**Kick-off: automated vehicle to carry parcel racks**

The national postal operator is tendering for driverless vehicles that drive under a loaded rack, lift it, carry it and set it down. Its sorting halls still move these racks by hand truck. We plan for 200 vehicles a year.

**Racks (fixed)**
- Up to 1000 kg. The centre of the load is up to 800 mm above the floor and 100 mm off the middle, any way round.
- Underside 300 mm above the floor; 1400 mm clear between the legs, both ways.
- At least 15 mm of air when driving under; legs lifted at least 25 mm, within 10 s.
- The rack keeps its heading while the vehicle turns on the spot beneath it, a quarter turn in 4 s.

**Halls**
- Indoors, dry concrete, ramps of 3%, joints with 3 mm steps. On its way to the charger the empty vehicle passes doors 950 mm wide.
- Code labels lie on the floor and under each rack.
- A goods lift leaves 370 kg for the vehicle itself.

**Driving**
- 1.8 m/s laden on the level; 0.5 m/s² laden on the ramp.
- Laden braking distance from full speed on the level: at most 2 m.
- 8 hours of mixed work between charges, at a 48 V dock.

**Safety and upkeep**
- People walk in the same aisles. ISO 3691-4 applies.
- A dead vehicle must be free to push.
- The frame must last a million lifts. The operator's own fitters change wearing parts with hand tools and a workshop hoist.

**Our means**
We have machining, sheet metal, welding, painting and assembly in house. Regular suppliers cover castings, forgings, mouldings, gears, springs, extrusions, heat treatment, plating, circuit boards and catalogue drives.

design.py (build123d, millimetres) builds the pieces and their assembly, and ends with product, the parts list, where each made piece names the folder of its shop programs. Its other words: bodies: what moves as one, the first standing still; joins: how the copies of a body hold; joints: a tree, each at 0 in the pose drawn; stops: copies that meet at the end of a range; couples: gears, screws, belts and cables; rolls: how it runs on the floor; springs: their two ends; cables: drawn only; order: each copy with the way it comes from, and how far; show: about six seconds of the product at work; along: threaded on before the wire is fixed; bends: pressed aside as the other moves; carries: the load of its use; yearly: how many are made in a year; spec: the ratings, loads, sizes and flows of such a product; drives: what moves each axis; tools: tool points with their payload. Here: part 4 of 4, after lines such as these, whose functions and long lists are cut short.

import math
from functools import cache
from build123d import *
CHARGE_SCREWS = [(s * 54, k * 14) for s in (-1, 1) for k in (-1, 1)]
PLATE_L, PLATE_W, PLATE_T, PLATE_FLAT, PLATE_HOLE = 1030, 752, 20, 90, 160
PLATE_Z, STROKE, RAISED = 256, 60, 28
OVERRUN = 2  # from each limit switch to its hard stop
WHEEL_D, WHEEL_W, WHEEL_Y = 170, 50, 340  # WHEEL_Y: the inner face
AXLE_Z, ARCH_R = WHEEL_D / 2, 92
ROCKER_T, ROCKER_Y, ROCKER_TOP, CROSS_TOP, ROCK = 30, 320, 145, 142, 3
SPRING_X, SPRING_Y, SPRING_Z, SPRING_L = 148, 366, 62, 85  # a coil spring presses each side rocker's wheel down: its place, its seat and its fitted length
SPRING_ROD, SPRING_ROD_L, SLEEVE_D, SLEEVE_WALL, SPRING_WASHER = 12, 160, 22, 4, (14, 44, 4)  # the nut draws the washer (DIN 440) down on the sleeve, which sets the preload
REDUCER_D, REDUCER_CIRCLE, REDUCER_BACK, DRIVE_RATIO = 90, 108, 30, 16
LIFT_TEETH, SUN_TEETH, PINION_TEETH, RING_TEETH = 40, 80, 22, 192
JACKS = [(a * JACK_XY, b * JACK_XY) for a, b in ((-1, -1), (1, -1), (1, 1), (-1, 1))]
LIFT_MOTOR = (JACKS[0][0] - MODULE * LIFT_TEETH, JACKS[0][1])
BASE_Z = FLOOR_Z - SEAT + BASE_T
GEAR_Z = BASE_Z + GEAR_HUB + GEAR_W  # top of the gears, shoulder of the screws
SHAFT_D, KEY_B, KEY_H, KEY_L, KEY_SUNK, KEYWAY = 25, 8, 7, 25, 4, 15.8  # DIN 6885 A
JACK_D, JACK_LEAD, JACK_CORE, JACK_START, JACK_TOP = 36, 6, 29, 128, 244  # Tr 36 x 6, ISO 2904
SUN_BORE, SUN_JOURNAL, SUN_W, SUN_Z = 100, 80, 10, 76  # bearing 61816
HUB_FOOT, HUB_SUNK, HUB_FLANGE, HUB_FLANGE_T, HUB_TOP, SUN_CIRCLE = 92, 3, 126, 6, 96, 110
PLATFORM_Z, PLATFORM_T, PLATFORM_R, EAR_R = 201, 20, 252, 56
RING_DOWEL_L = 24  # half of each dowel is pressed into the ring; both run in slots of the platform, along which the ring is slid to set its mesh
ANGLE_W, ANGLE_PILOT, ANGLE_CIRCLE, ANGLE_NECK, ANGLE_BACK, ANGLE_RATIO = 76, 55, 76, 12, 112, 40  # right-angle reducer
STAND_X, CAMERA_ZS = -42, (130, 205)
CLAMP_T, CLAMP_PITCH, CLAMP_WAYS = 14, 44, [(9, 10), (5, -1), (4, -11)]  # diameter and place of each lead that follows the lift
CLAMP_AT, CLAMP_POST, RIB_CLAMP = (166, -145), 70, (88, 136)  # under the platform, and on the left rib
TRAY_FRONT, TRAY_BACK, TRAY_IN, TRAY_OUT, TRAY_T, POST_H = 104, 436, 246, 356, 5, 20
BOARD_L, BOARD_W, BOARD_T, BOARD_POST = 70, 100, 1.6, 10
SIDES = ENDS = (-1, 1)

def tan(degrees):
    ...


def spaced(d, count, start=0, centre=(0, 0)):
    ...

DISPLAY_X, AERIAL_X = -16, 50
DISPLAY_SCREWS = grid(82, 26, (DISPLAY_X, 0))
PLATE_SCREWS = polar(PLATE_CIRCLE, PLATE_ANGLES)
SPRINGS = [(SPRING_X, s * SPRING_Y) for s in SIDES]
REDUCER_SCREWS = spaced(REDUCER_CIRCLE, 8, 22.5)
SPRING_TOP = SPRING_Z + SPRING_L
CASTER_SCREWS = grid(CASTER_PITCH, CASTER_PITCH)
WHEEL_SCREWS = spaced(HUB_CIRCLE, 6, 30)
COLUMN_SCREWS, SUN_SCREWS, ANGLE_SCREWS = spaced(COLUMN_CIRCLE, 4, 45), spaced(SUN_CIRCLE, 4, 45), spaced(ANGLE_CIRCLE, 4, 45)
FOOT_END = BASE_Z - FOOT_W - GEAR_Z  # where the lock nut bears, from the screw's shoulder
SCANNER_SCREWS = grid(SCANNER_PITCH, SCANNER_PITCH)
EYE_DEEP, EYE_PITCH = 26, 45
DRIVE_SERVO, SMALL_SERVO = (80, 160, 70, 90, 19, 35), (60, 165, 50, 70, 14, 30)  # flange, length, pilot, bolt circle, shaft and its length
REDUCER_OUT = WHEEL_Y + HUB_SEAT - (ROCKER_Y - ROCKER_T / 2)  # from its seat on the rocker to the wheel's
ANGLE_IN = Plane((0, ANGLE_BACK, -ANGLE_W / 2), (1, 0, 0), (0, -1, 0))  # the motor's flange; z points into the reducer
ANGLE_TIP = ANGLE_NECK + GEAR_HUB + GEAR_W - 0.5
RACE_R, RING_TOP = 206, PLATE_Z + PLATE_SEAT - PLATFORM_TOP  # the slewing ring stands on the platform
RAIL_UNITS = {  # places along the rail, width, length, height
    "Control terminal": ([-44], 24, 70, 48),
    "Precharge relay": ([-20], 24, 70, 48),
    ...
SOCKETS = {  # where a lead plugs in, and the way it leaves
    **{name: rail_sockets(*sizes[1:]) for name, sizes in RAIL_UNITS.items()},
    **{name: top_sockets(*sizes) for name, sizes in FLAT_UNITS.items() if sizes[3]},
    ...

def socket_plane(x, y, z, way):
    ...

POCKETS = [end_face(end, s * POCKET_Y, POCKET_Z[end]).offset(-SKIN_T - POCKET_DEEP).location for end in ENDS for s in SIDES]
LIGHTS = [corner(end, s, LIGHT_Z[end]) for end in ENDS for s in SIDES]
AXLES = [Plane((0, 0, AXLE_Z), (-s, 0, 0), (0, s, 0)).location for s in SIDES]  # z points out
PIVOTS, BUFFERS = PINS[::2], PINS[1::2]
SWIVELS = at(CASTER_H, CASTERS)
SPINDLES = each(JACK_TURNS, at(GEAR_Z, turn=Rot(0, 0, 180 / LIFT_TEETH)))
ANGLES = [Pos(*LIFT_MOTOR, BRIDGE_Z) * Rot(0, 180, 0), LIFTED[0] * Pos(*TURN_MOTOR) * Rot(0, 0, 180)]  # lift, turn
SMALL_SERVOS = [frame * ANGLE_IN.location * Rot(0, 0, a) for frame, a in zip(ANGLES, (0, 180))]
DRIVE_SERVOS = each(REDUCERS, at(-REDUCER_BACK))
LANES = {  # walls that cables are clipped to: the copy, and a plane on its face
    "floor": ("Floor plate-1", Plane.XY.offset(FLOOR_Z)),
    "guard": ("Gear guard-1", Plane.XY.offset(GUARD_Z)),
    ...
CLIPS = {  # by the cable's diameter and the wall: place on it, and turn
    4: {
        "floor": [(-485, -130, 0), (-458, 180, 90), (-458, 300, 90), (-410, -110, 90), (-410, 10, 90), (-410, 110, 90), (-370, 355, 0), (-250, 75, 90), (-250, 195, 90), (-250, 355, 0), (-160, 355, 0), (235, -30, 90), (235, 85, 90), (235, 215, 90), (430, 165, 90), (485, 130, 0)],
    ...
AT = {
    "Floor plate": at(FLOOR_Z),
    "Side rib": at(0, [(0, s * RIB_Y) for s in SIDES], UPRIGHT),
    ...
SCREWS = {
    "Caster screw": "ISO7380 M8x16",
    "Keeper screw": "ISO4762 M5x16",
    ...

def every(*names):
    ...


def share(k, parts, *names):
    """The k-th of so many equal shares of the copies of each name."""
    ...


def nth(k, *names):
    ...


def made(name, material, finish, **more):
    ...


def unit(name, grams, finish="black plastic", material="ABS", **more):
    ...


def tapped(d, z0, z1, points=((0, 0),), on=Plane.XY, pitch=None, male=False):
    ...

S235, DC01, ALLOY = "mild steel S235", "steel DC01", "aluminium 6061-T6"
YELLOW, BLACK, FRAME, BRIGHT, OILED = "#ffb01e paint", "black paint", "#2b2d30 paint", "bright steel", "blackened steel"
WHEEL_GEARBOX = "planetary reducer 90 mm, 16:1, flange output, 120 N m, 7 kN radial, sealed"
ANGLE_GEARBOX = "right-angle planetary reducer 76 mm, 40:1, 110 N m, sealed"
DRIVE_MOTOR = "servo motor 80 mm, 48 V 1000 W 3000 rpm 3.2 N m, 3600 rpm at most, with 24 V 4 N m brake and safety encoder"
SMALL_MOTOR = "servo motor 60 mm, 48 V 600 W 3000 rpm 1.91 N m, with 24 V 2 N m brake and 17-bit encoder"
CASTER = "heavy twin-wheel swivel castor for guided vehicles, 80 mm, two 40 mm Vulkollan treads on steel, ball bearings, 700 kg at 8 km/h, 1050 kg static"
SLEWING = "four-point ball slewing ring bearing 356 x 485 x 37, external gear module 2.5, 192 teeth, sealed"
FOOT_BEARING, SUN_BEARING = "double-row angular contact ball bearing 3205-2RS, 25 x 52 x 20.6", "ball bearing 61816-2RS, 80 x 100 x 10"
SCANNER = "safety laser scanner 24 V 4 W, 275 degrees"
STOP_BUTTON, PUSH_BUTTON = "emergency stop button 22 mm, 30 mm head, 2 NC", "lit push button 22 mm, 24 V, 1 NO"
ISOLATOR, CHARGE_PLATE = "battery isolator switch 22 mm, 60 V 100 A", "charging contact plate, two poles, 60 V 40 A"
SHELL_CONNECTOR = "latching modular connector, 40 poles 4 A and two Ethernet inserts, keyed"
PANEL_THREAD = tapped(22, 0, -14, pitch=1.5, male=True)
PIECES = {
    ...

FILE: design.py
    **{k: v for name in ("Deck", "Shoulder", "Left rim", "Right rim", "Light shelf", "Well sill", "Well wall", "Well roof") for k, v in made(name, S235, YELLOW).items()},
    **made("Scanner cradle", S235, BLACK),
    **{k: v for name in ("Left cover", "Right cover", "Stop panel", "Button panel", "Display panel", "Lift shroud", "Scanner stand", "Eye bracket") for k, v in made(name, DC01, BLACK).items()},
    **{k: v for name in ("Battery strap", "Camera stand", "Limit bracket", "Limit flag", "Gear guard", "Wheel guard", "Bay cover") for k, v in made(name, DC01, "zinc steel").items()},
    **{k: v for name in ("Lift base", "Motor bridge", "Guide column", "Power tray", "Signal tray", "Front tray") for k, v in made(name, ALLOY, "aluminium").items()},
    **{k: v for name in ("Lift gear", "Turn pinion", "Sun gear") for k, v in made(name, "alloy steel 42CrMo4", BRIGHT).items()},
    **{k: v for name in ("Bearing cap", "End washer", "Sun hub") for k, v in made(name, "steel C45", OILED).items()},
    **made("Skin lug", S235, "zinc steel"),
    **made("Spring sleeve", S235, "zinc steel"),
    **made("Wheel spring", "spring steel", OILED),
    **made("Wheel hub", "steel C45", BLACK),
    **made("Hub disc", DC01, "#6a6a6c paint"),
    **made("Tyre", "TPU", "#1c1c1c rubber"),
    **made("Pivot pin", "steel C45", BRIGHT),
    **made("Lift screw", "steel C45", BRIGHT, threads=tapped(SHAFT_D, FOOT_END - 1, FOOT_END - 10, pitch=1.5, male=True)),
    **made("Lift nut", "phosphor bronze", "bronze"),
    **made("Guide rod", "hardened shaft steel", BRIGHT),
    **made("Platform", ALLOY, "black anodised aluminium"),
    **made("Top plate", ALLOY, "#606060 paint"),
    **made("Light lens", "acrylic", "#10f0d0 plastic"),
    **made("Camera pane", "PC", "#242426 plastic"),
    **made("IO board", "FR4", "green plastic"),
    **{name: {"bought": size} for name, size in SCREWS.items()},
    "Lug washer": unit("thick washer DIN7349 M6, 17 x 3", 4.6, "zinc steel", "steel"),
    "Spring rod": {"bought": f"ROD M{SPRING_ROD}x{SPRING_ROD_L}"},
    "Spring nut": {"bought": f"ISO7040 M{SPRING_ROD}"},
    "Spring washer": unit("large washer DIN440 R M12, 44 x 4", 43, "zinc steel", "steel"),
    "Axle spring": unit("polyurethane rubber spring block 28 x 50 x 20, 92 Shore A, 4.8 kN/mm, bonded on", 35, "#b5651d rubber", "TPU"),
    "Base dowel": {"bought": "ISO2338 8x20"},
    "Ring dowel": {"bought": f"ISO2338 8x{RING_DOWEL_L}"},
    "Bridge dowel": {"bought": "ISO2338 6x20"},
    "Switch lock nut": {"bought": "ISO4035 M12x1"},
    "Aerial nut": {"bought": "ISO4035 M12x1"},
    "Panel nut": {"bought": "CLINCH M3"},
    "Clinch nut": {"bought": "CLINCH M4"},
    "Eye nut": {"bought": "CLINCH M5"},
    **{
        name: unit(f"brass spacer post M5 x {high}, male and female", grams, "brass", "brass", threads=tapped(5, -1.2, -8, male=True) + tapped(5, high, high - 10))
        for name, high, grams in (("Tray post", POST_H, 9), ("Guard post", HUB_TOP - BASE_Z, 16), ("Clamp post", CLAMP_POST, 32))
    },
    "Cable clamp": unit("strain relief clamp for three cables, 9, 5 and 4 mm", 12, material="PA6"),
    "Drive clamp": unit("strain relief clamp for two cables, 11 and 5 mm", 12, material="PA6"),
    "Motor saddle": unit("band clamp, 12 mm stainless band with a rubber saddle for two cables, 11 and 5 mm", 22, "black rubber", "rubber EPDM"),
    "Grease elbow": unit("swivelling push-in elbow for grease, M6, 4 mm tube, 150 bar", 12, "nickel", "brass", threads=tapped(6, 0, -5, male=True)),
    "Grease nipple": unit("funnel grease nipple DIN 3405 A, M6", 2, "zinc steel", "steel", threads=tapped(6, 0, -6, male=True)),
    "Board post": unit("brass spacer post M3 x 10, male and female", 2.2, "brass", "brass", threads=tapped(3, -0.75, -6, male=True) + tapped(3, BOARD_POST, BOARD_POST - 6)),
    "Lock nut": unit("bearing lock nut KM5, M25 x 1.5", 25, OILED, "steel", threads=tapped(SHAFT_D, 0, -7, pitch=1.5)),
    "Key": unit("parallel key DIN6885 A 8 x 7 x 25, steel C45", 10, BRIGHT, "steel C45"),
    "Shaft circlip": unit("spiral retaining ring for an 80 shaft, groove DIN 471 76.5 x 2.65", 28, OILED, "spring steel"),
    "Bore circlip": unit("spiral retaining ring for a 100 bore, groove DIN 472 103.5 x 3.15", 43, OILED, "spring steel"),
    "Pivot bush": unit("flanged composite bush 25 x 28 x 11.5, flange 35", 15, "bronze", "steel"),
    "Guide bush": unit("wrapped composite bush 25 x 28 x 25", 23, "bronze", "steel"),
    "Buffer": unit("rubber buffer sleeve 34 x 42 x 30, 90 Shore A", 18, "black rubber", "rubber"),
    "Strap pad": unit("self-adhesive rubber pad 30 x 30 x 4, 30 Shore A", 4, "black rubber", "rubber EPDM"),
    "Rib grommet": unit("rubber grommet for a 36 hole in a 10 wall, bore 31", 6, "black rubber", "rubber EPDM"),
    "Cradle grommet": unit("split rubber grommet for an 18 hole in a 2 wall, bore 11", 1.5, "black rubber", "rubber EPDM"),
    **{f"Clip {d}": unit(f"self-adhesive cable clip for a {d} mm cable", 0.6, "white plastic", "PA6") for d in CLIPS},
    "Foot bearing outer": unit(FOOT_BEARING, 135, BRIGHT, "bearing steel 100Cr6"),
    "Foot bearing inner": unit(FOOT_BEARING, 45, BRIGHT, "bearing steel 100Cr6"),
    "Sun bearing outer": unit(SUN_BEARING, 105, BRIGHT, "bearing steel 100Cr6"),
    "Sun bearing inner": unit(SUN_BEARING, 45, BRIGHT, "bearing steel 100Cr6"),
    "Slewing ring inner": unit(SLEWING, 7400, OILED, "alloy steel 42CrMo4"),
    "Slewing ring outer": unit(SLEWING, 11600, OILED, "alloy steel 42CrMo4", threads=tapped(8, RING_TOP, RING_TOP - 21, PLATE_SCREWS)),
    "Caster plate": unit(CASTER, 600, "zinc steel", "steel"),
    "Caster fork": unit(CASTER, 550, "zinc steel", "steel"),
    "Caster wheels": unit(CASTER, 1900, "#7a2a1e plastic", "polyurethane"),
    "Wheel reducer": unit(WHEEL_GEARBOX, 3000, "#8d9094 paint", "steel", threads=tapped(8, 0, -12, REDUCER_SCREWS) + tapped(5, -REDUCER_BACK, -16, spaced(DRIVE_SERVO[3], 4, 45))),
    "Wheel reducer input": unit(WHEEL_GEARBOX, 220, BRIGHT, "steel"),
    "Wheel reducer output": unit(WHEEL_GEARBOX, 850, BRIGHT, "steel", threads=tapped(8, REDUCER_OUT, REDUCER_OUT - 14, WHEEL_SCREWS)),
    "Drive motor": unit(DRIVE_MOTOR, 3000, BLACK, "aluminium"),
    "Drive rotor": unit(DRIVE_MOTOR, 900, BRIGHT, "steel"),
    "Angle reducer": unit(ANGLE_GEARBOX, 3200, "#8d9094 paint", "steel", threads=tapped(6, 0, -15, ANGLE_SCREWS) + tapped(5, 0, 12, spaced(SMALL_SERVO[3], 4, 45), ANGLE_IN)),
    "Angle reducer input": unit(ANGLE_GEARBOX, 290, BRIGHT, "steel"),
    "Angle reducer output": unit(ANGLE_GEARBOX, 560, BRIGHT, "steel", threads=tapped(8, ANGLE_TIP, ANGLE_TIP - 22)),
    "Small motor": unit(SMALL_MOTOR, 1800, BLACK, "aluminium"),
    "Small rotor": unit(SMALL_MOTOR, 500, BRIGHT, "steel"),
    "Battery": unit("LiFePO4 battery pack 48 V 40 Ah, steel case with two handles, BMS protection, thermistors, fused charge port and CAN", 22000, "#23324a paint", "steel"),
    "Servo driver": unit("two-axis servo driver 48 V, 2 x 30 A (60 A peak), CAN, safe stop 1, safe torque off, encoder output, brake outputs with release input, and 40 A chopper", 950, "black anodised aluminium", "aluminium"),
    "Braking resistor": unit("braking resistor 2 ohm 200 W, 2 kW for 5 s, aluminium case", 350, "aluminium", "aluminium"),
    "Contactor": unit("DC contactor 100 A, coil 24 V 2 W, with mirror contact", 200),
    "Fuse holder": unit("fuse holder with 100 A 80 V fuse", 160),
    "Branch fuses": unit("two-way fuse holder with two 60 A 80 V fuses", 140),
    "Precharge relay": unit("precharge relay with 22 ohm 25 W resistor, coil 24 V, for 35 mm rail", 110, "grey plastic", "PA6"),
    "End clamp": unit("end clamp for 35 mm rail", 8, "grey plastic", "PA6"),
    "Shell socket": unit(SHELL_CONNECTOR, 90, "#8d9094 paint", "aluminium"),
    "Shell plug": unit(SHELL_CONNECTOR, 80, "#8d9094 paint", "aluminium"),
    "Converter": unit("potted DC-DC converter 48 V to 24 V 10 A 240 W, flange mount", 480, "#b9bcc0 paint", "aluminium"),
    "Plus terminal": unit("distribution block 125 A with branch fuses, for 35 mm rail", 150, "#a02820 plastic", "PA6"),
    "Minus terminal": unit("distribution block 125 A, for 35 mm rail", 150, "#2848a0 plastic", "PA6"),
    "Control terminal": unit("fused terminal block 24 V 10 A, for 35 mm rail", 80, "grey plastic", "PA6"),
    "Safety controller": unit("two-channel safety controller for vehicles, with speed monitor and Ethernet gateway, 24 V 5 W, flange mount", 400, "#e0c020 paint", "aluminium"),
    "Network switch": unit("Ethernet switch, 8 ports, 24 V 3 W, flange mount", 220, "#30343a paint", "aluminium"),
    "Radio": unit("Wi-Fi client 24 V 5 W, flange mount", 150, "#b9bcc0 paint", "aluminium"),
    "Main controller": unit("fanless navigation controller 24 V 20 W, CAN and Ethernet", 900, "black anodised aluminium", "aluminium"),
    "Rail": unit("top-hat rail EN 60715, 35 x 7.5 x 130", 43, "zinc steel", "steel"),
    "Gyro": unit("inertial sensor 24 V 0.5 W, CAN", 60, "#c05a18 paint", "aluminium"),
    "Speaker": unit("loudspeaker 66 mm, 8 ohm 5 W", 110),
    "Scanner": unit(SCANNER, 520, "#e8a018 paint", "aluminium", threads=tapped(5, 0, 10, SCANNER_SCREWS)),
    "Scanner window": unit(SCANNER, 60, "#14146a plastic", "PC"),
    "Depth camera": unit("depth camera 24 V 3 W, Ethernet", 110, "#26282a paint", "aluminium", threads=tapped(3, -EYE_DEEP, 6 - EYE_DEEP, [(s * EYE_PITCH / 2, 0) for s in SIDES])),
    "Code camera": unit("code-reading camera with infrared ring light, 24 V 4 W, Ethernet", 190, "black anodised aluminium", "aluminium", threads=tapped(4, STAND_X, STAND_X + 9, [(s * 14, 0) for s in SIDES], Plane.YZ)),
    "Proximity switch": unit("inductive proximity switch M12 x 1, 4 mm, 24 V PNP", 30, "nickel", "brass", threads=tapped(12, 0, -60, pitch=1, male=True)),
    "Stop button": unit(STOP_BUTTON, 45, threads=PANEL_THREAD),
    "Stop head": unit(STOP_BUTTON, 12, "#e01818 plastic"),
    "Push button": unit(PUSH_BUTTON, 35, "#9a9c9e plastic", threads=PANEL_THREAD),
    "Button cap": unit(PUSH_BUTTON, 4, "#2f8f5a plastic"),
    "Key switch": unit("key switch 22 mm, 24 V, 2 NO", 60, threads=PANEL_THREAD),
    "Supply inlet": unit("keyed panel inlet 22 mm, two poles, 24 V 4 A", 25, threads=PANEL_THREAD),
    "Mode selector": unit("selector switch 22 mm, 24 V, two positions, 2 NO + 2 NC", 45, "#2c3438 plastic", threads=PANEL_THREAD),
    "Isolator": unit(ISOLATOR, 50, "#2c3438 plastic", threads=PANEL_THREAD),
    "Isolator contacts": unit(ISOLATOR, 160, "grey plastic", "PA6"),
    "Switch nut": unit("panel nut M22 x 1.5", 3, material="PA6", threads=tapped(22, 0, -5, pitch=1.5)),
    "Display": unit("status display 2.7 inch, 24 V 1 W, RS-485", 70, "#101820 plastic", threads=tapped(3, 0, -7, [(x - DISPLAY_X, y) for x, y in DISPLAY_SCREWS])),
    "Aerial": unit("Wi-Fi puck aerial, M12 x 1 stud", 35, threads=tapped(12, 0, -14, pitch=1, male=True)),
    "Charge block": unit(CHARGE_PLATE, 140, material="PA6", threads=tapped(4, 0, -10, CHARGE_SCREWS)),
    "Charge contact": unit(CHARGE_PLATE, 32, "copper", "copper"),
    "Light strip": unit("self-adhesive LED strip 24 V 2 W, cyan", 12, "white plastic", "silicone"),
    "Bumper": unit("safety edge, rubber switch profile 14 x 17 with T-slot, 8.2 kohm, formed to the outline", 380, "#24201c rubber", "rubber EPDM"),
}

SIDE_NAMES = ("left", "right")
CASTER_NAMES = ("front left", "front right", "rear left", "rear right")
caster_mount = lambda k: nth(k, "Caster pad", "Caster plate") + share(k, 4, "Caster screw")
shaft_end = lambda k: nth(k, "Key", "End washer", "End screw")

BODIES = {
    "chassis": ["Floor plate-1"],
    "cross rocker": ["Cross rocker-1", *caster_mount(0), *caster_mount(1), *share(2, 3, "Pivot bush", "Buffer")],
    **{f"{side} rocker": nth(k, "Side rocker", "Spring perch", "Wheel reducer", "Drive motor", "Motor saddle") + caster_mount(k + 2) + share(k, 3, "Pivot bush", "Buffer") + share(k, 2, "Reducer screw", "Motor screw") for k, side in enumerate(SIDE_NAMES)},
    **{f"{side} wheel": share(k, 2, "Wheel reducer output", "Wheel hub", "Tyre", "Wheel screw", "Hub disc", "Disc screw") for k, side in enumerate(SIDE_NAMES)},
    **{f"{side} rotor": nth(k, "Drive rotor", "Wheel reducer input") for k, side in enumerate(SIDE_NAMES)},
    **{f"{name} swivel": nth(k, "Caster fork") for k, name in enumerate(CASTER_NAMES)},
    **{f"{name} caster": nth(k, "Caster wheels") for k, name in enumerate(CASTER_NAMES)},
    **{f"screw {k + 1}": nth(k, "Lift screw", "Lift gear", "Foot bearing inner", "Lock nut") + shaft_end(k) for k in range(4)},
    "sun": every("Sun gear", "Sun bearing outer", "Bore circlip"),
    "lift pinion": ["Angle reducer output-1", "Lift gear-5", *shaft_end(4)],
    "lift rotor": nth(0, "Small rotor", "Angle reducer input"),
    "platform": every("Platform", "Lift nut", "Nut screw", "Grease elbow", "Grease nipple", "Guide rod", "Rod screw", "Lift shroud", "Shroud screw", "Limit flag", "Flag screw", "Slewing ring inner", "Ring dowel", "Ring screw")
    + every("Angle screw", "Clamp post")
    + share(1, 2, "Angle reducer", "Small motor", "Small motor screw")
    + share(0, 2, "Cable clamp", "Clamp screw")
    + ["Proximity switch-3", "Switch lock nut-5", "Switch lock nut-6"],
    "turntable": every("Slewing ring outer", "Top plate", "Plate screw", "Home target") + share(0, 2, "Camera pane", "Pane screw"),
    "turn pinion": ["Angle reducer output-2", "Turn pinion-1", *shaft_end(5)],
    "turn rotor": nth(1, "Small rotor", "Angle reducer input"),
}


CLIP_ON = {f"Clip {d}-{k + 1}": wall for d, clips in CLIPS.items() for k, wall in enumerate(LANES[lane][0] for lane, places in clips.items() for _ in places)}


def joined(how, first, *others):
    return [[first, other, how] for other in others]


def paired(how, firsts, seconds):
    """Each of the firsts with its equal share of the seconds."""
    return [[firsts[k * len(firsts) // len(seconds)], second, how] for k, second in enumerate(seconds)]


JOINS = [
    *joined("weld", "Floor plate-1", *every("Side rib", "Pivot cheek", "Cross rib", "Cross cheek")),
    *[[rib, cross, "weld"] for rib in every("Side rib") for cross in every("Cross rib")],
    *joined("weld", "Nose stay-1", "Floor plate-1", "Cross cheek-2", "Cross rib-1"),
    *paired("weld", every("Side rocker"), every("Spring perch")),
    *joined("glue", "Floor plate-1", *every("Axle spring")),
    *paired("clamp", every("Drive motor"), every("Motor saddle")),
    *paired("weld", ["Cross rocker-1", "Cross rocker-1", *every("Side rocker")], every("Caster pad")),
    *[link for k, skirt in enumerate(("Left skirt-1", "Right skirt-1")) for link in joined("weld", skirt, "Nose panel-1", "Deck-1", "Shoulder-1", ("Left rim-1", "Right rim-1")[k], *nth(k, "Pocket", "Light shelf"), *nth(k + 2, "Pocket", "Light shelf"))],
    *joined("weld", "Shoulder-1", "Deck-1", "Left rim-1", "Right rim-1"),
    ["Left skirt-1", "Right skirt-1", "weld"],
    ["Left rim-1", "Right rim-1", "weld"],
    ["Nose panel-1", "Deck-1", "weld"],
    *[link for plate in every("Well sill", "Well roof") for link in joined("weld", plate, "Well wall-1", "Left skirt-1", "Right skirt-1")],
    *paired("weld", every("Bumper carrier"), every("Bumper bead")),
    *paired("press", every("Side rocker", "Cross rocker"), every("Buffer")),
    *paired("press", every("Side rocker", "Cross rocker"), every("Pivot bush")),
    *paired("press", every("Guide column"), every("Guide bush")),
    *paired("press", every("Pocket"), every("Panel nut")),
    *joined("press", "Scanner cradle-1", *every("Clinch nut")),
    *joined("press", "Eye bracket-1", *every("Eye nut")),
    *joined("press", "Floor plate-1", *every("Base dowel")),
    *joined("press", "Lift base-1", *every("Bridge dowel")),
    *joined("press", "Slewing ring inner-1", *every("Ring dowel")),
    *paired("overmould", every("Tyre"), every("Wheel hub")),
    ["Isolator contacts-1", "Isolator-1", "snap"],
    ["Shaft circlip-1", "Sun hub-1", "snap"],
    ["Bore circlip-1", "Sun gear-1", "snap"],
    *paired("snap", every("Bumper"), every("Bumper bead")),
    *paired("glue", every("Light lens"), every("Light strip")),
    *joined("glue", "Battery-1", *every("Strap pad")),
    *paired("snap", every("Cross rib"), every("Rib grommet")),
    ["Scanner cradle-1", "Cradle grommet-1", "snap"],
    *[[wall, copy, "glue"] for copy, wall in CLIP_ON.items()],
    *[[copy, "Rail-1", "snap"] for copy in every(*RAIL_UNITS)],
]


def hinge(name, on, place, **more):
    """About the z axis of the place."""
    frame = Plane(place)
    return {"name": name, "type": "hinge", "on": on, "moves": name, "at": [round(v, 3) for v in frame.origin], "axis": [round(v, 6) for v in frame.z_dir], **more}


FORWARD = Rot(90, 0, 0)  # a wheel that turns about this z rolls toward the nose
ROCKERS = [f"{side} rocker" for side in SIDE_NAMES] + ["cross rocker"]
JOINTS = [
    # The rockers stand on their wheels: the floor holds them, and swings them where it is uneven
    *[hinge(name, "chassis", pivot, range=[-ROCK, ROCK], holds_by="load") for name, pivot in zip(ROCKERS, PIVOTS)],
    *[hinge(f"{side} wheel", f"{side} rocker", Pos(0, s * (WHEEL_Y + WHEEL_W / 2), AXLE_Z) * FORWARD) for side, s in zip(SIDE_NAMES, SIDES)],
    *[hinge(f"{side} rotor", f"{side} rocker", Pos(motor.position) * FORWARD) for side, motor in zip(SIDE_NAMES, DRIVE_SERVOS)],
    *[hinge(f"{name} swivel", rocker, place) for name, rocker, place in zip(CASTER_NAMES, [ROCKERS[2]] * 2 + ROCKERS, SWIVELS)],
    *[hinge(f"{name} caster", f"{name} swivel", place) for name, place in zip(CASTER_NAMES, AT["Caster wheels"])],
    # STROKE lies between the limit switches; the range runs on to the hard stops.
    {"name": "lift", "type": "slide", "on": "chassis", "moves": "platform", "at": [0, 0, PLATFORM_Z + RAISED], "axis": [0, 0, 1], "range": [-RAISED - OVERRUN, STROKE - RAISED + OVERRUN]},
    *[hinge(f"screw {k + 1}", "chassis", place) for k, place in enumerate(SPINDLES)],
    hinge("sun", "chassis", Pos(0, 0, SUN_Z)),
    hinge("lift pinion", "chassis", Pos(*LIFT_MOTOR, GEAR_Z)),
    hinge("lift rotor", "chassis", SMALL_SERVOS[0]),
    hinge("turntable", "platform", AT["Slewing ring outer"][0]),
    hinge("turn pinion", "platform", ANGLES[1]),
    hinge("turn rotor", "platform", SMALL_SERVOS[1]),
]

COUPLES = [
    *[{"follows": f"{side} rotor", "drive": f"{side} wheel", "ratio": DRIVE_RATIO, "between": nth(k, "Wheel reducer input", "Wheel reducer output"), "unit": True} for k, side in enumerate(SIDE_NAMES)],
    *[{"follows": f"screw {k + 1}", "drive": "lift", "ratio": -360 / JACK_LEAD, "between": nth(k, "Lift screw", "Lift nut")} for k in range(4)],
    {"follows": "sun", "drive": "screw 1", "ratio": -LIFT_TEETH / SUN_TEETH, "between": ["Sun gear-1", "Lift gear-1"]},
    *[{"follows": f"screw {k}", "drive": "sun", "ratio": -SUN_TEETH / LIFT_TEETH, "between": [f"Lift gear-{k}", "Sun gear-1"]} for k in (2, 3, 4)],
    {"follows": "lift pinion", "drive": "screw 1", "ratio": -1, "between": ["Lift gear-5", "Lift gear-1"]},
    {"follows": "turn pinion", "drive": "turntable", "ratio": -RING_TEETH / PINION_TEETH, "between": ["Turn pinion-1", "Slewing ring outer-1"]},
    *[{"follows": f"{name} rotor", "drive": f"{name} pinion", "ratio": ANGLE_RATIO, "between": nth(k, "Angle reducer input", "Angle reducer output"), "unit": True} for k, name in enumerate(("lift", "turn"))],
]

#   the upward camera measures the rack's offset before the lift starts, and the inertial sensor stops a lift that leans the chassis by 1 degree.
#   The chassis keeps off its buffers up to 300 of offset at rest, and up to 210 in a stop of 1.2 m/s2; aft is the worst way.
#   At 100 and in that stop each drive wheel keeps 1380 N, so it needs a friction of 0.58, and a caster bears 450 kg at most, 495 on a floor twisted by 3 mm.
#   Empty, the drive wheels carry 69 % of the weight; laden, 32 %.
# Wheels: 3.2 N m x 16 x 0.94 up to 1.67 m/s, and 1000 W from there to 2 m/s. Laden, their peak takes a step of 3 mm from rest, and 5 mm at 0.3 m/s.
# Lift: 1.91 N m x 40 x 0.9 into Tr 36 x 6 at 28 % efficiency. Turntable: 1.91 N m x 40 x 192 / 22 x 0.88.
DRIVES = [
    *[{"joint": f"{side} wheel", "by": nth(k, "Drive motor", "Drive rotor"), "rated": 48, "peak": 96, "speed": 1350, "brake": True} for k, side in enumerate(SIDE_NAMES)],
    {"joint": "lift", "by": nth(0, "Small motor", "Small rotor"), "rated": 20000, "peak": 28000, "speed": 7.5, "brake": True},
    {"joint": "turntable", "by": nth(1, "Small motor", "Small rotor"), "rated": 585, "peak": 900, "speed": 51, "brake": True},
]

ABOVE, BELOW = (0, 0, 1), (0, 0, -1)


def put(copies, way=ABOVE, travel=260):
    return {"put": copies, "from": [round(v, 6) for v in way], "travel": travel}


def place_of(copy):
    name, number = copy.rsplit("-", 1)
    return AT[name][int(number) - 1]


def fit(copies, travel=40, back=False):
    """Each copy comes in along its own z axis, as a screw does; those that share it go in together."""
    ways = {}
    for copy in copies:
        way = Plane(place_of(copy)).z_dir * (-1 if back else 1)
        ways.setdefault(tuple(round(v, 6) + 0 for v in way), []).append(copy)
    return [put(together, way, travel) for way, together in ways.items()]


def reach_in(copies, travel=6, reach=160):
    """At the ends of the shell, under deck and rim: each is brought from the open middle, the farthest first, and set on its wall."""
    places = sorted(((place_of(copy), copy) for copy in copies), key=lambda pair: -abs(pair[0].position.X))
    return [{"put": [copy], "path": [[round(v * travel, 6) for v in out_of(place)], [reach if place.position.X < 0 else -reach, 0, 0]]} for place, copy in places]


def group(name, first, *steps):
    return {"group": name, "steps": [{"put": first}, *steps]}


def out_of(place, k=1):
    return tuple(Plane(place).z_dir * k)


def caster_steps(k):
    """Each screw is slipped in over the treads, and tightened with the fork swivelled away from it."""
    screws = [{"put": [screw], "path": [[0, 0, -17], [0, y, 0]]} for screw, (_, y) in zip(share(k, 4, "Caster screw"), CASTER_SCREWS)]
    return [put(nth(k, "Caster plate", "Caster fork", "Caster wheels"), BELOW, 40), *screws]


def rocker_steps(k):
    casters = [k + 2] if k < 2 else [0, 1]
    pads = [copy for c in casters for copy in nth(c, "Caster pad")]
    mounts = [step for c in casters for step in caster_steps(c)]
    perch = [put(nth(k, "Spring perch"), out_of(AXLES[k]), 20)] if k < 2 else []
    return [
        group(ROCKERS[k], every("Side rocker", "Cross rocker")[k : k + 1], put(pads, BELOW, 30), *perch, *fit(share(k, 3, "Pivot bush")), *fit(nth(k, "Buffer")), *mounts),
        put([f"@{ROCKERS[k]}"]),
        *fit(share(k, 3, "Pivot pin"), 90),
        *fit(share(k, 3, "Keeper screw"), 20),
    ]


def wheel_steps(k):
    side, out = SIDE_NAMES[k], out_of(AXLES[k])
    return [
        group(f"{side} gearmotor", nth(k, "Wheel reducer", "Wheel reducer input", "Wheel reducer output"), *fit(nth(k, "Drive motor", "Drive rotor"), back=True), *fit(share(k, 2, "Motor screw"), 25), {"put": nth(k, "Motor saddle"), "in_place": "tied"}),
        {"put": [f"@{side} gearmotor"], "path": [[0, -out[1] * 82, 0], [0, 0, 200]]},
        *fit(share(k, 2, "Reducer screw"), 50),
        group(f"{side} wheel", nth(k, "Wheel hub"), {"put": nth(k, "Tyre"), "in_place": "poured"}),  # it is injected round the hub
        put([f"@{side} wheel"], out, 60),
        *[step for name in ("Wheel screw", "Hub disc", "Disc screw") for step in fit(share(k, 2, name), 50)],
    ]


def gearmotor_steps(k, screws, wheel):
    """Motor on reducer, reducer on its seat, then the gear."""
    name = ("lift", "turn")[k] + " gearmotor"
    return [
        group(name, nth(k, "Angle reducer", "Angle reducer input", "Angle reducer output"), *fit(nth(k, "Small motor", "Small rotor"), back=True), *fit(share(k, 2, "Small motor screw"), 25), *fit(nth(k + 4, "Key"), 10)),
        put([f"@{name}"], out_of(ANGLES[k], -1), 70),
        *fit(every(screws)),
        put([wheel], out_of(ANGLES[k]), 40),
        *[step for copy in nth(k + 4, "End washer", "End screw") for step in fit([copy])],
    ]


def fits(*names, travel=40):
    return [step for name in names for step in fit(every(name), travel)]


def clips_on(*walls):
    return [copy for copy, wall in CLIP_ON.items() if wall in every(*walls)]


def panel_steps(k, plate, *steps):
    return [group(f"panel {k + 1}", [plate], *steps), put([f"@panel {k + 1}"], out_of(POCKETS[k]), 90), *fit(every("Panel screw")[2 * k : 2 * k + 2])]


def switch_steps(k, *parts):
    return [*fit(parts, 60), *fit(nth(k, "Switch nut"), 50, back=True)]


ORDER = [
    {"put": ["Floor plate-1"]},
    *[put(every(name)) for name in ("Side rib", "Cross rib", "Pivot cheek", "Cross cheek", "Nose stay", "Base dowel", "Axle spring")],
    *fits("Rib grommet", travel=16),
    *[step for k in range(3) for step in rocker_steps(k)],
    *[step for k in range(2) for step in wheel_steps(k)],
    *fits("Spring rod", "Spring sleeve", "Wheel spring", "Spring washer", "Spring nut", travel=170),
    group(
        "lift",
        ["Lift base-1"],
        *[put(nth(k, "Foot bearing outer", "Foot bearing inner"), travel=30) for k in range(4)],
        *fits("Bearing cap", "Cap screw", "Bridge dowel"),
        *fits("Sun hub", "Sun screw"),
        group("sun", ["Sun gear-1"], put(every("Sun bearing outer", "Sun bearing inner"), BELOW, 30), put(["Bore circlip-1"], BELOW, 20)),
        put(["@sun"], travel=60),
        put(["Shaft circlip-1"], travel=20),
        *[step for k in range(4) for step in (group(f"screw {k + 1}", nth(k, "Lift screw"), *fit(nth(k, "Key"), 10), put(nth(k, "Lift gear"), BELOW, 70)), put([f"@screw {k + 1}"], travel=80))],
        put(every("Lock nut"), BELOW, 20),
        group("lift drive", ["Motor bridge-1"], *gearmotor_steps(0, "Lift drive screw", "Lift gear-5")),
        put(["@lift drive"], travel=60),
        *fits("Bridge screw", "Guide column", "Column screw"),
        put(every("Guide bush")[::2], travel=60),
        put(every("Guide bush")[1::2], travel=60),
        *fits("Gyro", "Gyro screw", "Guard post", travel=20),
        *fits("Gear guard", "Camera stand", "Guard screw", travel=170),
        {"put": every("Code camera"), "path": [[0, 0, 3], [20, 0, 0]]},
        *fits("Camera screw", "Limit bracket", "Bracket screw", travel=45),
        *fit(every("Proximity switch")[:2], 65),
        *fit(every("Switch lock nut")[:4], 45),
        *fit(clips_on("Gear guard"), 6),
        *[{**put(nth(k, "Lift nut"), travel=90), "lead": JACK_LEAD, "at": [*jack, 0]} for k, jack in enumerate(JACKS)],
        *[step for name in ("End washer", "End screw") for step in fit(every(name)[:4])],
        *fits("Guide rod", travel=130),
        group(
            "platform",
            ["Platform-1"],
            *gearmotor_steps(1, "Angle screw", "Turn pinion-1"),
            put(["Limit flag-1"], BELOW, 20),
            *fits("Flag screw", "Clamp post"),
            *fit(every("Grease elbow")[4:], 10),
            *fit(["Cable clamp-1"], back=True),
            *fit(share(0, 2, "Clamp screw")),
            *fit(["Proximity switch-3"], 65),
            *fit(every("Switch lock nut")[4:]),
        ),
        put(["@platform"], travel=120),
        # Levelling: the platform lies on the four columns; each nut is run up against it, and screwed fast by the four holes that then show in its slots.
        *fits("Nut screw", "Rod screw"),
        *fit(every("Grease elbow")[:4], 10),
        group("slewing ring", every("Slewing ring inner", "Slewing ring outer"), put(every("Ring dowel"), BELOW, 20)),
        # Setting the mesh: with the ring's marked high tooth at the pinion, the ring is slid along its slots against a 0.1 feeler, and screwed fast.
        # Its screws allow 0.5 each way, which is 0.38 of centre distance; run-out and hole errors come to 0.2.
        put(["@slewing ring"], travel=60),
        *fits("Ring screw", "Lift shroud", travel=80),
        *fits("Shroud screw", "Grease nipple", travel=20),
    ),
    *fits("Servo driver", "Driver screw", "Braking resistor", "Speaker", "Converter", "Floor screw", "Wheel guard", "Wheel guard screw", "Tray post", travel=20),
    *fits("Drive clamp", "Drive clamp screw", travel=35),
    *fit(["Cable clamp-2"], 20),
    *fit(share(1, 2, "Clamp screw"), 25),
    put(["Camera pane-2", *every("Bay cover")], BELOW, 15),
    *fit(share(1, 2, "Pane screw") + every("Bay screw"), 15),
    *fit(clips_on("Floor plate", "Cross rib", "Side rib", "Wheel guard"), 6),
    *fits("Power tray", "Signal tray", "Front tray", "Tray screw", "Board post", "IO board", "Board screw", "Rail", "Rail screw", *RAIL_UNITS),
    *fits("Contactor", "Fuse holder", "Branch fuses", "Safety controller", "Main controller", "Network switch"),
    *fit(nth(0, "Shell socket", "Shell plug")),
    *fits("Unit screw"),
    *fit(clips_on("Front tray", "Signal tray"), 6),
    group("rear scanner", ["Scanner stand-1"], put(nth(1, "Scanner", "Scanner window"), travel=20), *fit(share(1, 2, "Scanner screw"), 15)),
    put(["@rear scanner"]),
    *fits("Stand screw", travel=20),
    group(
        "shell",
        ["Left skirt-1"],
        put(["Right skirt-1"], (0, 1, 0), 30),
        put(["Nose panel-1"], (-1, 0, 0), 30),
        *[put([copy], travel=100) for copy in every("Deck", "Shoulder", "Left rim", "Right rim")],
        *[step for k, pocket in enumerate(POCKETS) for step in (group(f"pocket {k + 1}", nth(k, "Pocket"), *fit(share(k, 4, "Panel nut"), 10)), put([f"@pocket {k + 1}"], out_of(pocket, -1), 30))],
        put(every("Light shelf"), BELOW, 20),
        *[put([copy], BELOW, 120) for copy in every("Well roof", "Well wall", "Well sill")],
        *[step for k, light in enumerate(LIGHTS) for step in (group(f"light {k + 1}", nth(k, "Light lens"), put(nth(k, "Light strip"), travel=15)), put([f"@light {k + 1}"], (light * Pos(-0.7, -0.7, 0)).position - light.position, 150))],
        *fits("Lens screw", travel=20),
        *reach_in(clips_on("Well roof", "Left rim", "Right rim")),
        put(every("Charge block", "Charge contact"), (-1, 0, 0), 120),
        *fits("Charge screw"),
        *panel_steps(0, "Stop panel-1", *switch_steps(0, "Stop button-1", "Stop head-1"), *switch_steps(2, "Mode selector-1")),
        *panel_steps(1, "Button panel-1", *[step for k in range(2) for step in switch_steps(k + 4, *nth(k, "Push button", "Button cap"))], *switch_steps(6, "Key switch-1")),
        *switch_steps(7, "Key switch-2"),
        *switch_steps(8, "Supply inlet-1"),
        *panel_steps(2, "Stop panel-2", *switch_steps(1, "Stop button-2", "Stop head-2"), *switch_steps(3, "Isolator-1")),
        *fit(["Isolator contacts-1"], back=True),
        *panel_steps(3, "Display panel-1", *fit(["Display-1"], back=True), *fit(every("Panel screw")[8:]), *fits("Aerial", "Aerial nut")),
        *reach_in(["Radio-1"], 1),
        *fit(nth(1, "Shell socket", "Shell plug"), 10),
        *fits("Roof screw", travel=15),
        group("depth camera", ["Eye bracket-1"], *fits("Eye nut", "Depth camera", "Depth camera screw")),
        put(["@depth camera"], (1, 0, 0), 40),
        *fits("Eye screw"),
        group("front scanner", ["Scanner cradle-1"], *fits("Clinch nut"), *fits("Cradle grommet", travel=10), put(nth(0, "Scanner", "Scanner window"), (-1, 0, 0), 100), *fit(share(0, 2, "Scanner screw"))),
        {"put": ["@front scanner"], "path": [[0, 0, -2], [60, 0, 0]]},
        *fits("Deck screw"),
        *fits("Scanner hood"),
        *fits("Hood screw", travel=15),
        *reach_in(clips_on("Deck", "Scanner cradle")),
        # The feet are screwed fast while the shell stands on a height gauge, which sets the top of the rim.
        *fit(every("Skin lug"), 10, back=True),
        *fits("Skin screw"),
    ),
    # The shell is wired on the bench. Its two connectors, and the leads of isolator and charging contacts, are reached through the open top.
    put(["@shell"], travel=300),
    *fits("Lug washer", "Lug bolt", travel=30),
    *[step for k in range(2) for step in (group(f"carrier {k + 1}", nth(k, "Bumper carrier"), put(nth(k, "Bumper bead"), travel=15)), put([f"@carrier {k + 1}"], BELOW, 15))],
    *fits("Carrier screw", travel=15),
    *[put(nth(k, "Bumper"), (end, 0, 0), 430) for k, end in enumerate(ENDS)],
    # Lift and battery go in, and come out for service, through the open top; the drive units lie free once the lift is out.
    put(["@lift"]),
    *fits("Base bolt", travel=230),
    *fits("Battery", travel=220),
    *fits("Strap pad", "Battery strap", "Strap screw", travel=220),
    *fits("Left cover", "Right cover", "Cover screw"),
    group("plate", ["Top plate-1"], *fits("Home target"), put(["Camera pane-1"], BELOW, 20), *fit(share(0, 2, "Pane screw"))),
    put(["@plate"], travel=40),
    *fits("Plate screw"),
]


def terminal(copy, k):
    """The place of a socket on a copy, and the way its lead leaves."""
    socket = Plane(place_of(copy) * socket_plane(*SOCKETS[copy.rsplit("-", 1)[0]][k]).location)
    return socket.origin, socket.z_dir


def body_of(copy):
    return next((name for name, copies in BODIES.items() if copy in copies), "chassis")


def run(d, bodies, start, route, end):
    """Between two places, each with the way that the lead runs there. Each corner of the route names the coordinates
    that change, and is rounded to three diameters. The corners before a bar move with the first body."""
    moving, _, fixed = route.rpartition("|")
    points = [start[0]]
    for corner in filter(str.strip, f"{moving},{fixed}".split(",")):
        given = {word[0]: float(word[1:]) for word in corner.split()}
        points.append(Vector(*[given.get(axis, value) for axis, value in zip("xyz", points[-1])]))
    points.append(end[0])
    through = [(bodies[0], *start)]
    for k, (a, b, c) in enumerate(zip(points, points[1:], points[2:])):
        u, v, on = (b - a).normalized(), (c - b).normalized(), bodies[not moving or k > moving.count(",")]
        cut = min(3 * d * tan(u.get_angle(v) / 2), (b - through[-1][1]).length, (c - b).length - 1)
        through += [(on, b - u * cut, u)] * ((b - u * cut - through[-1][1]).length > 1) + [(on, b + v * cut, v)]
    return through + [(bodies[1], *end)]


def drawn(d, colour, through):
    return {"d": d, "finish": f"{colour} rubber", "through": [[on, [round(v, 2) for v in point], [round(v, 3) for v in way]] for on, point, way in through]}


def into(copy, k):
    place, way = terminal(copy, k)
    return place, -way


def cable(d, colour, start, route, end):
    """From socket to socket."""
    return drawn(d, colour, run(d, (body_of(start[0]), body_of(end[0])), terminal(*start), route, into(*end)))


def lift_lead(k, colour, start, moving, fixed, end):
    """Held in the k-th way of both clamps, it follows the lift in one free, wide bend between them."""
    d, clamps = CLAMP_WAYS[k][0], [terminal(copy, k) for copy in every("Cable clamp")]
    return drawn(d, colour, run(d, ["platform"] * 2, terminal(*start), moving, clamps[0]) + run(d, ["chassis"] * 2, clamps[1], fixed, into(*end)))


# Supply
#   48 V, 100 A: battery, main fuse, isolator, plus terminal, two contactors in series, a 60 A branch fuse for each driver; back by the minus terminal.
#     All of it is 16 mm2 with 125 C insulation. A driver draws 43 A, and 77 A for seconds.
#     With the first contactor shut, the precharge relay bridges the second through 22 ohm until the drivers' capacitors are full.
#   48 V, 40 A: charging contacts to the fused charge port of the battery, whose management closes it only in the dock. 16 mm2.
#   24 V, 10 A: converter, fed ahead of the contactors through a 10 A fuse in the plus terminal, to the control terminal; from there both controllers and the network switch.
# Drives
#   Left driver: left wheel and turntable. Right driver: right wheel and lift. Each has its own braking resistor (white, 2.5 mm2).
#   A laden stop from 2 m/s feeds 2.3 kW into the bus. The choppers cut in at 59 V, where the two resistors take 2 x 30 A, 3.5 kW, with or without the battery.
#   A wheel takes 25 A (50 A peak) in 4 mm2; lift and turntable take 18 A (27 A peak) each in 2.5 mm2.
#   Each motor has an orange cable (three phases and the 24 V brake, which its driver switches) and a green one (encoder). Both drivers hang on the main controller's CAN bus.
# Stop circuit, two channels (yellow)
#   The safety controller reads both scanners, bumpers and stop buttons, the reset button, key switch and mode selector, and the wheels' safety encoders through the drivers (green).
#   It picks the scanners' fields by speed and way of travel, limits the speed, and passes the scans on to the main controller.
#   A scanner's trip: the drivers brake at 1.2 m/s2 into the resistors; then torque is taken off and the brakes fall in. The contactors stay shut.
#   A stop button or a bumper drops both contactors as well, and asks for the reset button. The brakes alone hold 1500 N.
#   To push a dead robot: 24 V at the inlet in the tail, through the key switch beside it, lifts the two wheel brakes (white).
# Signals; each yellow, grey or blue cable carries its unit's 24 V and return as well
#   Main controller: gyro, battery management, display, two I/O boards. Network switch: depth camera, two code cameras, radio with aerial.
#   Left board: front lights, speaker, start button, home switch. Right board: rear lights, the two limit switches of the lift. Their other sockets are spare.
#   All that sits in the shell is wired to two connectors, one in front and one behind, so that the shell comes off with its harness.
# Four tubes lead grease from the nipples on the platform's rim to the lift nuts.
# Each drive's two leads are held by a saddle on the motor and by a clamp on the rib's horn. Between them they flex in a free bend, inboard of the rib,
#   over the wheel's 14 mm of travel each way; they cross the rib only behind the clamp, 60 above its edge.
# Cables run in clips along floor, ribs, trays and guards. Their plugs, and the ties that bundle them between the clips, are left off
CABLES = [
    # 48 V
    cable(8, "red", ("Battery-1", 0), "y-203, x419 y-238", ("Fuse holder-1", 1)),
    cable(8, "red", ("Fuse holder-1", 0), "x463, y-295, x454 y-262", ("Isolator contacts-1", 0)),
    cable(8, "red", ("Isolator contacts-1", 1), "x415, x400 z180, x354, y-255, y-270 z190", ("Plus terminal-1", 8)),
    cable(8, "black", ("Battery-1", 1), "y-215, x366 y-245 z190", ("Minus terminal-1", 6)),
    cable(8, "red", ("Plus terminal-1", 4), "z233, x305 y-316, x275 z221", ("Contactor-1", 5)),
    cable(8, "red", ("Contactor-1", 4), "", ("Contactor-2", 5)),
    cable(8, "red", ("Contactor-2", 4), "x152", ("Branch fuses-1", 0)),
    cable(8, "red", ("Branch fuses-1", 1), "z225, x80, x60 z198, x-45, x-55 y-325, x-70, x-85 z205, x-120, z170, y-315 z157", ("Servo driver-1", 5)),
    cable(8, "red", ("Branch fuses-1", 2), "z225, y-255, z95, x170, y-145, y-115 z45, y280, z120, x95, x60 z175, x-132, x-140 y315 z162", ("Servo driver-2", 1)),
    cable(8, "black", ("Minus terminal-1", 3), "z240, y-345, x185, x160 z205, x-140, z170, y-335 z157", ("Servo driver-1", 10)),
    cable(8, "black", ("Minus terminal-1", 7), "y-240, z140, x240, y-200, y-175 z100, y280, x190, x165 z135, x100, x65 z190, x-135, x-160 y290 z180, y315 z165", ("Servo driver-2", 2)),
    cable(8, "red", ("Charge contact-1", 0), "", ("Battery-1", 2)),
    cable(8, "black", ("Charge contact-2", 0), "", ("Battery-1", 3)),
    cable(4, "red", ("Contactor-2", 3), "y-288, x311", ("Precharge relay-1", 2)),
    cable(4, "red", ("Precharge relay-1", 3), "z245, x184, z221", ("Contactor-2", 1)),
    cable(4, "red", ("Plus terminal-1", 6), "y-255, x305, x290 z165, x245, z100, y-216, x220", ("Converter-1", 0)),
    cable(4, "black", ("Minus terminal-1", 8), "y-230, z140, x250, y-164, x220", ("Converter-1", 2)),
    # Motors
    cable(11, "orange", ("Drive motor-1", 0), "y-265 | x-20 y-266 z226, x-80 y-278, x-135, x-160 y-335", ("Servo driver-1", 9)),
    cable(5, "green", ("Drive motor-1", 1), "y-145, x-14 y-165, y-265 | x-34 y-266 z214, x-80 y-278, x-125, x-160 y-315 z195", ("Servo driver-1", 3)),
    cable(11, "orange", ("Drive motor-2", 0), "y265 | x-20 y266 z226, x-80 y278, x-135, x-160 y335", ("Servo driver-2", 8)),
    cable(5, "green", ("Drive motor-2", 1), "y145, x-14 y165, y265 | x-34 y266 z214, x-80 y278, x-122, x-140 y335", ("Servo driver-2", 7)),
    cable(9, "orange", ("Small motor-1", 0), "y185, z195, y245, x-200 y260, y315", ("Servo driver-2", 4)),
    cable(5, "green", ("Small motor-1", 1), "z110, y180, x-150 y195, y280, z150, x-185 z185, x-180 y315 z158", ("Servo driver-2", 3)),
    lift_lead(0, "orange", ("Small motor-2", 0), "y-80, x176 y-115 z152", "x50, x30 z175, x-200, y-335", ("Servo driver-1", 7)),
    lift_lead(1, "green", ("Small motor-2", 1), "z152", "x75, x70 y-280, x50, x35 z155, x-15, x-25 z165, x-140, y-315", ("Servo driver-1", 4)),
    lift_lead(2, "grey", ("Proximity switch-3", 0), "z152", "x65, y-255, z155, y-280, z185, x-165, x-175 y-265, x-199", ("IO board-1", 6)),
    cable(6, "white", ("Servo driver-1", 6), "z168, x-255 y-322, z50", ("Braking resistor-1", 0)),
    cable(6, "white", ("Servo driver-2", 5), "z175, y265, x-255 y240, y170, z70, y95, y50 z50", ("Braking resistor-2", 0)),
    # 24 V
    cable(4, "red", ("Converter-1", 1), "z90, y-245, x240, z190, x287", ("Control terminal-1", 4)),
    cable(4, "black", ("Converter-1", 3), "z95, y-260, x235, z165, x297, z190", ("Control terminal-1", 5)),
    cable(4, "grey", ("Control terminal-1", 2), "z220, y-255, x240, z90, y278, z157, x285, y240, z230, y278", ("Main controller-1", 0)),
    cable(4, "grey", ("Control terminal-1", 3), "z220, y-250, x245, z150, y-180, z110, y240, z165, x255 z175, z225, y270, x231", ("Safety controller-1", 12)),
    cable(4, "grey", ("Control terminal-1", 0), "z220, x180, x165 z198, x-130, z158, y-285, x-282, y-90, z207, y25, y35 z195, y59", ("Network switch-1", 0)),
    # Stop circuit
    cable(4, "yellow", ("Safety controller-1", 13), "z230, y330, x255, x265 y324, x285", ("Main controller-1", 1)),
    cable(4, "yellow", ("Bumper-1", 0), "x-510, x-500 z45, x-410, y140, x-458, y355, x-140, z203, x100, y325, z225, x157, y270", ("Safety controller-1", 3)),
    cable(4, "yellow", ("Bumper-2", 0), "x510, x500 z45, x430, y185, z157, x395, y265, x295, y240, z230, x207, y270", ("Safety controller-1", 9)),
    cable(4, "yellow", ("Safety controller-1", 6), "z230, x235, y240, z110, y-180, z145, y-250, z195, y-275, x246 y-285", ("Contactor-1", 6)),
    cable(4, "yellow", ("Safety controller-1", 10), "z225, y275, x230 y260, y235, z105, y-265, z195, x196", ("Contactor-2", 6)),
    cable(4, "yellow", ("Safety controller-1", 14), "z225, x275, y240, z80, x240, y-265, z165, x311, z190", ("Precharge relay-1", 4)),
    cable(4, "yellow", ("Safety controller-1", 1), "z225, x50, y270, z158, x25, x15 y280, x-110, x-120 y275, x-275, y150, x-255 y135, y55, x-270 y45, y-115, y-125 z165, y-280, x-180, y-315", ("Servo driver-1", 2)),
    cable(4, "yellow", ("Safety controller-1", 2), "z225, x95, z198, x-105, x-120 y335", ("Servo driver-2", 6)),
    cable(4, "green", ("Servo driver-1", 1), "z170, x-265, y-205, y-195 z158, y15, y25 z165, y45, x-260 y55, y140, x-275 y150, y280, x-240, z190, y320, x-190 y346 z198, x65, x110 z215, y325, x140 y301 z225, x157", ("Safety controller-1", 4)),
    cable(4, "green", ("Servo driver-2", 9), "z157, y360 z172, z198, x85, y332, z230, x157", ("Safety controller-1", 5)),
    cable(4, "yellow", ("Safety controller-1", 7), "z230, x280, y240, z77, x315, y185, x430, y80, x460 y60", ("Scanner-2", 0)),
    cable(4, "yellow", ("Safety controller-1", 8), "z235, x80, z205, x-105, x-120 y302 z165, x-140 y280 z158, z75, x-250, z45, y10, x-255 y0, y-18, z168", ("Shell socket-1", 3)),
    cable(6, "yellow", ("Safety controller-1", 0), "z235, x95, y320, z198, x-130, z157, y280, z45, x-175, y-6, x-255, z168", ("Shell socket-1", 4)),
    cable(4, "yellow", ("Safety controller-1", 11), "z245, x425, y99, z211, x456", ("Shell plug-2", 9)),
    cable(4, "white", ("Servo driver-1", 8), "z157, y-355 z170, z198, x85, x95 y-350, x165, x180 z215, x425, y51, x456", ("Shell plug-2", 1)),
    cable(4, "white", ("Servo driver-2", 11), "z198, y370, x105, y340, y325 z215, y295, x435, y125, x456 y110, y87", ("Shell plug-2", 7)),
    # Bus and network
    cable(4, "blue", ("Network switch-1", 6), "z195, y155, z158, y285, x-175, y320, z207, x85, z245, y278, x310", ("Main controller-1", 2)),
    cable(4, "blue", ("Network switch-1", 2), "z205, x-250, z105.5, y50, x40, y0, z130", ("Code camera-1", 0)),
    cable(4, "blue", ("Network switch-1", 1), "z195, x-265, z158, x-240 z140, z105.5, x50, y0, z205", ("Code camera-2", 0)),
    cable(4, "blue", ("Network switch-1", 4), "z195, x-255, y85, y65 z168, y-30", ("Shell socket-1", 2)),
    cable(4, "blue", ("Network switch-1", 7), "z200, x-285, y160, z165, y285, x-80, x-70 y280, x60, z115, x95, x105 y270, x125, z157, x225, x235 y285, x400, y190, x425, z210, y75, x456", ("Shell plug-2", 5)),
    cable(4, "grey", ("Main controller-1", 4), "z240, y230, x285, z70, x240, y-95, y-105 z75, y-280, x140, z130, y-285 z140, z157, x105, x90 z175, x35, x25 z185, x-220, z158, y-315", ("Servo driver-1", 0)),
    cable(4, "grey", ("Main controller-1", 3), "z235, x100, x80 z205, x-200, z160, y335 z150", ("Servo driver-2", 10)),
    cable(4, "grey", ("Main controller-1", 6), "z235, y235, x275, z85, x235, y-280, z130, x150, x130 z160, x95, z195, x-60, x-70 z190, x-247, y-211", ("IO board-1", 0)),
    cable(4, "grey", ("Main controller-1", 5), "z240, x120, x110 y314, x85, z200, x-183, y211", ("IO board-2", 0)),
    cable(4, "grey", ("Main controller-1", 8), "z230, y235, x280, z70, x235, z45, y-60, x175, z105.5, x-115, y0, x-165, z74", ("Gyro-1", 0)),
    cable(4, "grey", ("Main controller-1", 10), "z230, y185, z190, x435, y150", ("Battery-1", 4)),
    cable(4, "grey", ("Main controller-1", 11), "z230, x435, y99, x472", ("Shell plug-2", 8)),
    # I/O boards
    cable(4, "grey", ("IO board-1", 1), "z190, x-265, y-95, y-80 z168, y-54", ("Shell socket-1", 0)),
    cable(4, "grey", ("IO board-1", 2), "z195, x-275, z168, y-95, x-260 y-85, y-42", ("Shell socket-1", 1)),
    cable(4, "grey", ("IO board-1", 3), "z200, x-285, z158, x-320, y-35, x-399, z63, x-455", ("Speaker-1", 0)),
    cable(4, "grey", ("IO board-1", 5), "z185, x-275, z158, y-85, x-305, x-314 z168, x-335, y-54", ("Shell socket-1", 5)),
    cable(4, "grey", ("IO board-2", 1), "z195, y245, x-180 y260, y310, x40, x55 z220, x75, x90 y285, x435, y87, x472", ("Shell plug-2", 6)),
    cable(4, "grey", ("IO board-2", 2), "z205, y315, x50, x60 z215, x75, x90 y290, x430, y120, x450 y105, y90, x456 y80, y63", ("Shell plug-2", 3)),
    cable(4, "grey", ("IO board-2", 5), "z185, x-145, z105.5, y70, x60, y35, y25 z120, y0", ("Proximity switch-1", 0)),
    cable(4, "grey", ("IO board-2", 6), "z185, x-205, x-195 y270, x-140, z110, y55, x55, y0, z180", ("Proximity switch-2", 0)),
    # In the shell
    cable(4, "yellow", ("Scanner-1", 0), "y-65, x-380, z220, x-340, x-330 y-54, x-304", ("Shell plug-1", 1)),
    cable(4, "yellow", ("Stop button-1", 0), "x-440, z148, y-205, y-200 z149, y-70, x-375, z220, x-304, y-42", ("Shell plug-1", 3)),
    cable(4, "yellow", ("Mode selector-1", 0), "x-435, z145, y-75, x-375, z220, x-288, y-30", ("Shell plug-1", 4)),
    cable(4, "yellow", ("Key switch-1", 0), "x-405, z148, y70, z180, x-340, z225, y-6, x-304", ("Shell plug-1", 9)),
    cable(4, "yellow", ("Push button-1", 0), "x-440, z148, y215, y210 z149, y80, x-410, x-390 z180, x-340, z235, y-18, x-304", ("Shell plug-1", 7)),
    cable(4, "grey", ("Push button-2", 0), "x-415, z145, y75, x-390, z180, x-335, z220, x-288, y-6", ("Shell plug-1", 8)),
    cable(4, "blue", ("Depth camera-1", 0), "x-490, z104, x-440, x-420 y-30, x-395, z155, x-330, z220, x-304", ("Shell plug-1", 5)),
    cable(4, "grey", ("Light strip-1", 0), "x-315, y-350, y-335 z149, y-260, y-240 z180, y-42, z220, x-288", ("Shell plug-1", 2)),
    cable(4, "grey", ("Light strip-2", 0), "x-320, z148, x-340, x-345 z149, x-400, y75, z185, x-340, z225, x-288, y-18", ("Shell plug-1", 6)),
    cable(4, "yellow", ("Stop button-2", 0), "x450, z148, y-120, x510, y20, y30 z158, y51", ("Shell socket-2", 0)),
    cable(4, "white", ("Key switch-2", 0), "x435, z148, x520, y20, y30 z158, y63", ("Shell socket-2", 1)),
    cable(4, "white", ("Supply inlet-1", 0), "x435, z158, x495, y99", ("Shell socket-2", 4)),
    cable(4, "grey", ("Display-1", 0), "x465, y135, x495 y115, y87, z158", ("Shell socket-2", 3)),
    cable(4, "blue", ("Radio-1", 0), "z200, x430, y51, z158", ("Shell socket-2", 5)),
    cable(4, "grey", ("Light strip-3", 0), "x320, z235, x480, y-210, x495 y-200, y63, x430, z158", ("Shell socket-2", 6)),
    cable(4, "grey", ("Light strip-4", 0), "x320, z148, x480, y140, x430, y115, y105 z158, y87", ("Shell socket-2", 8)),
    cable(3, "black", ("Radio-1", 1), "z200, y210, y220 z190, y236", ("Aerial-1", 0)),
    # Grease tubes
    cable(4, "white", ("Grease elbow-1", 0), "y-145, x-55 y-191 z218.5", ("Grease elbow-5", 0)),
    cable(4, "white", ("Grease elbow-4", 0), "y145, x-55 y191 z218.5", ("Grease elbow-8", 0)),
    cable(4, "white", ("Grease elbow-2", 0), "y-145, x45 y-170 z218.5, x-21", ("Grease elbow-6", 0)),
    cable(4, "white", ("Grease elbow-3", 0), "y145, x45 y170 z218.5, x-21", ("Grease elbow-7", 0)),
]

product = {
    "name": "Under-ride lifting AGV, 1000 kg",
    "yearly": 200,
    "pieces": PIECES,
    "bodies": BODIES,
    "joins": JOINS,
    "joints": JOINTS,
    "stops": [{"joint": name, "at": end * ROCK, "between": [buffer, pin]} for name, buffer, pin in zip(ROCKERS, every("Buffer"), every("Pivot pin")[1::2]) for end in ENDS]
    + [{"joint": "lift", "at": -RAISED - OVERRUN, "between": ["Platform-1", "Guide column-1"]}, {"joint": "lift", "at": STROKE - RAISED + OVERRUN, "between": ["Lift nut-1", "End washer-1"]}],
    "springs": [{"copy": spring, "from": ["chassis", [x, y, SPRING_TOP]], "to": [rocker, [x, y, SPRING_Z]]} for spring, rocker, (x, y) in zip(every("Wheel spring"), ROCKERS, SPRINGS)],
    "bends": [[pad, "Cross rocker-1"] for pad in every("Axle spring")],
    "couples": COUPLES,
    "drives": DRIVES,
    "tools": [{"on": "Top plate-1", "at": [0, 0, PLATE_Z + RAISED + PLATE_T], "payload_kg": 1000}],
    "rolls": {"along": [-1, 0, 0], "wheels": [[f"{side} wheel", tyre] for side, tyre in zip(SIDE_NAMES, every("Tyre"))] + [[f"{name} caster", wheels] for name, wheels in zip(CASTER_NAMES, every("Caster wheels"))]},
    "carries": [{"on": ["Top plate-1"], "newtons": 9810}],
    "cables": CABLES,
    "order": ORDER,
    "show": [
        {"move": {"lift": -RAISED}, "seconds": 1},
        {"move": {"roll": 500}, "seconds": 1.5},
        {"move": {"lift": STROKE - RAISED}, "seconds": 1.5},
        {"move": {"turntable": 90}, "seconds": 1.8},
        {"move": {"roll": 0}, "seconds": 1.5},
        {"move": {"turntable": 180, "lift": 0}, "seconds": 1.8},
    ],
    "spec": {"size": [1090, 820, PLATE_Z + RAISED + PLATE_T], "grams": 332000, "volts": 48, "run_hours": 8},
}
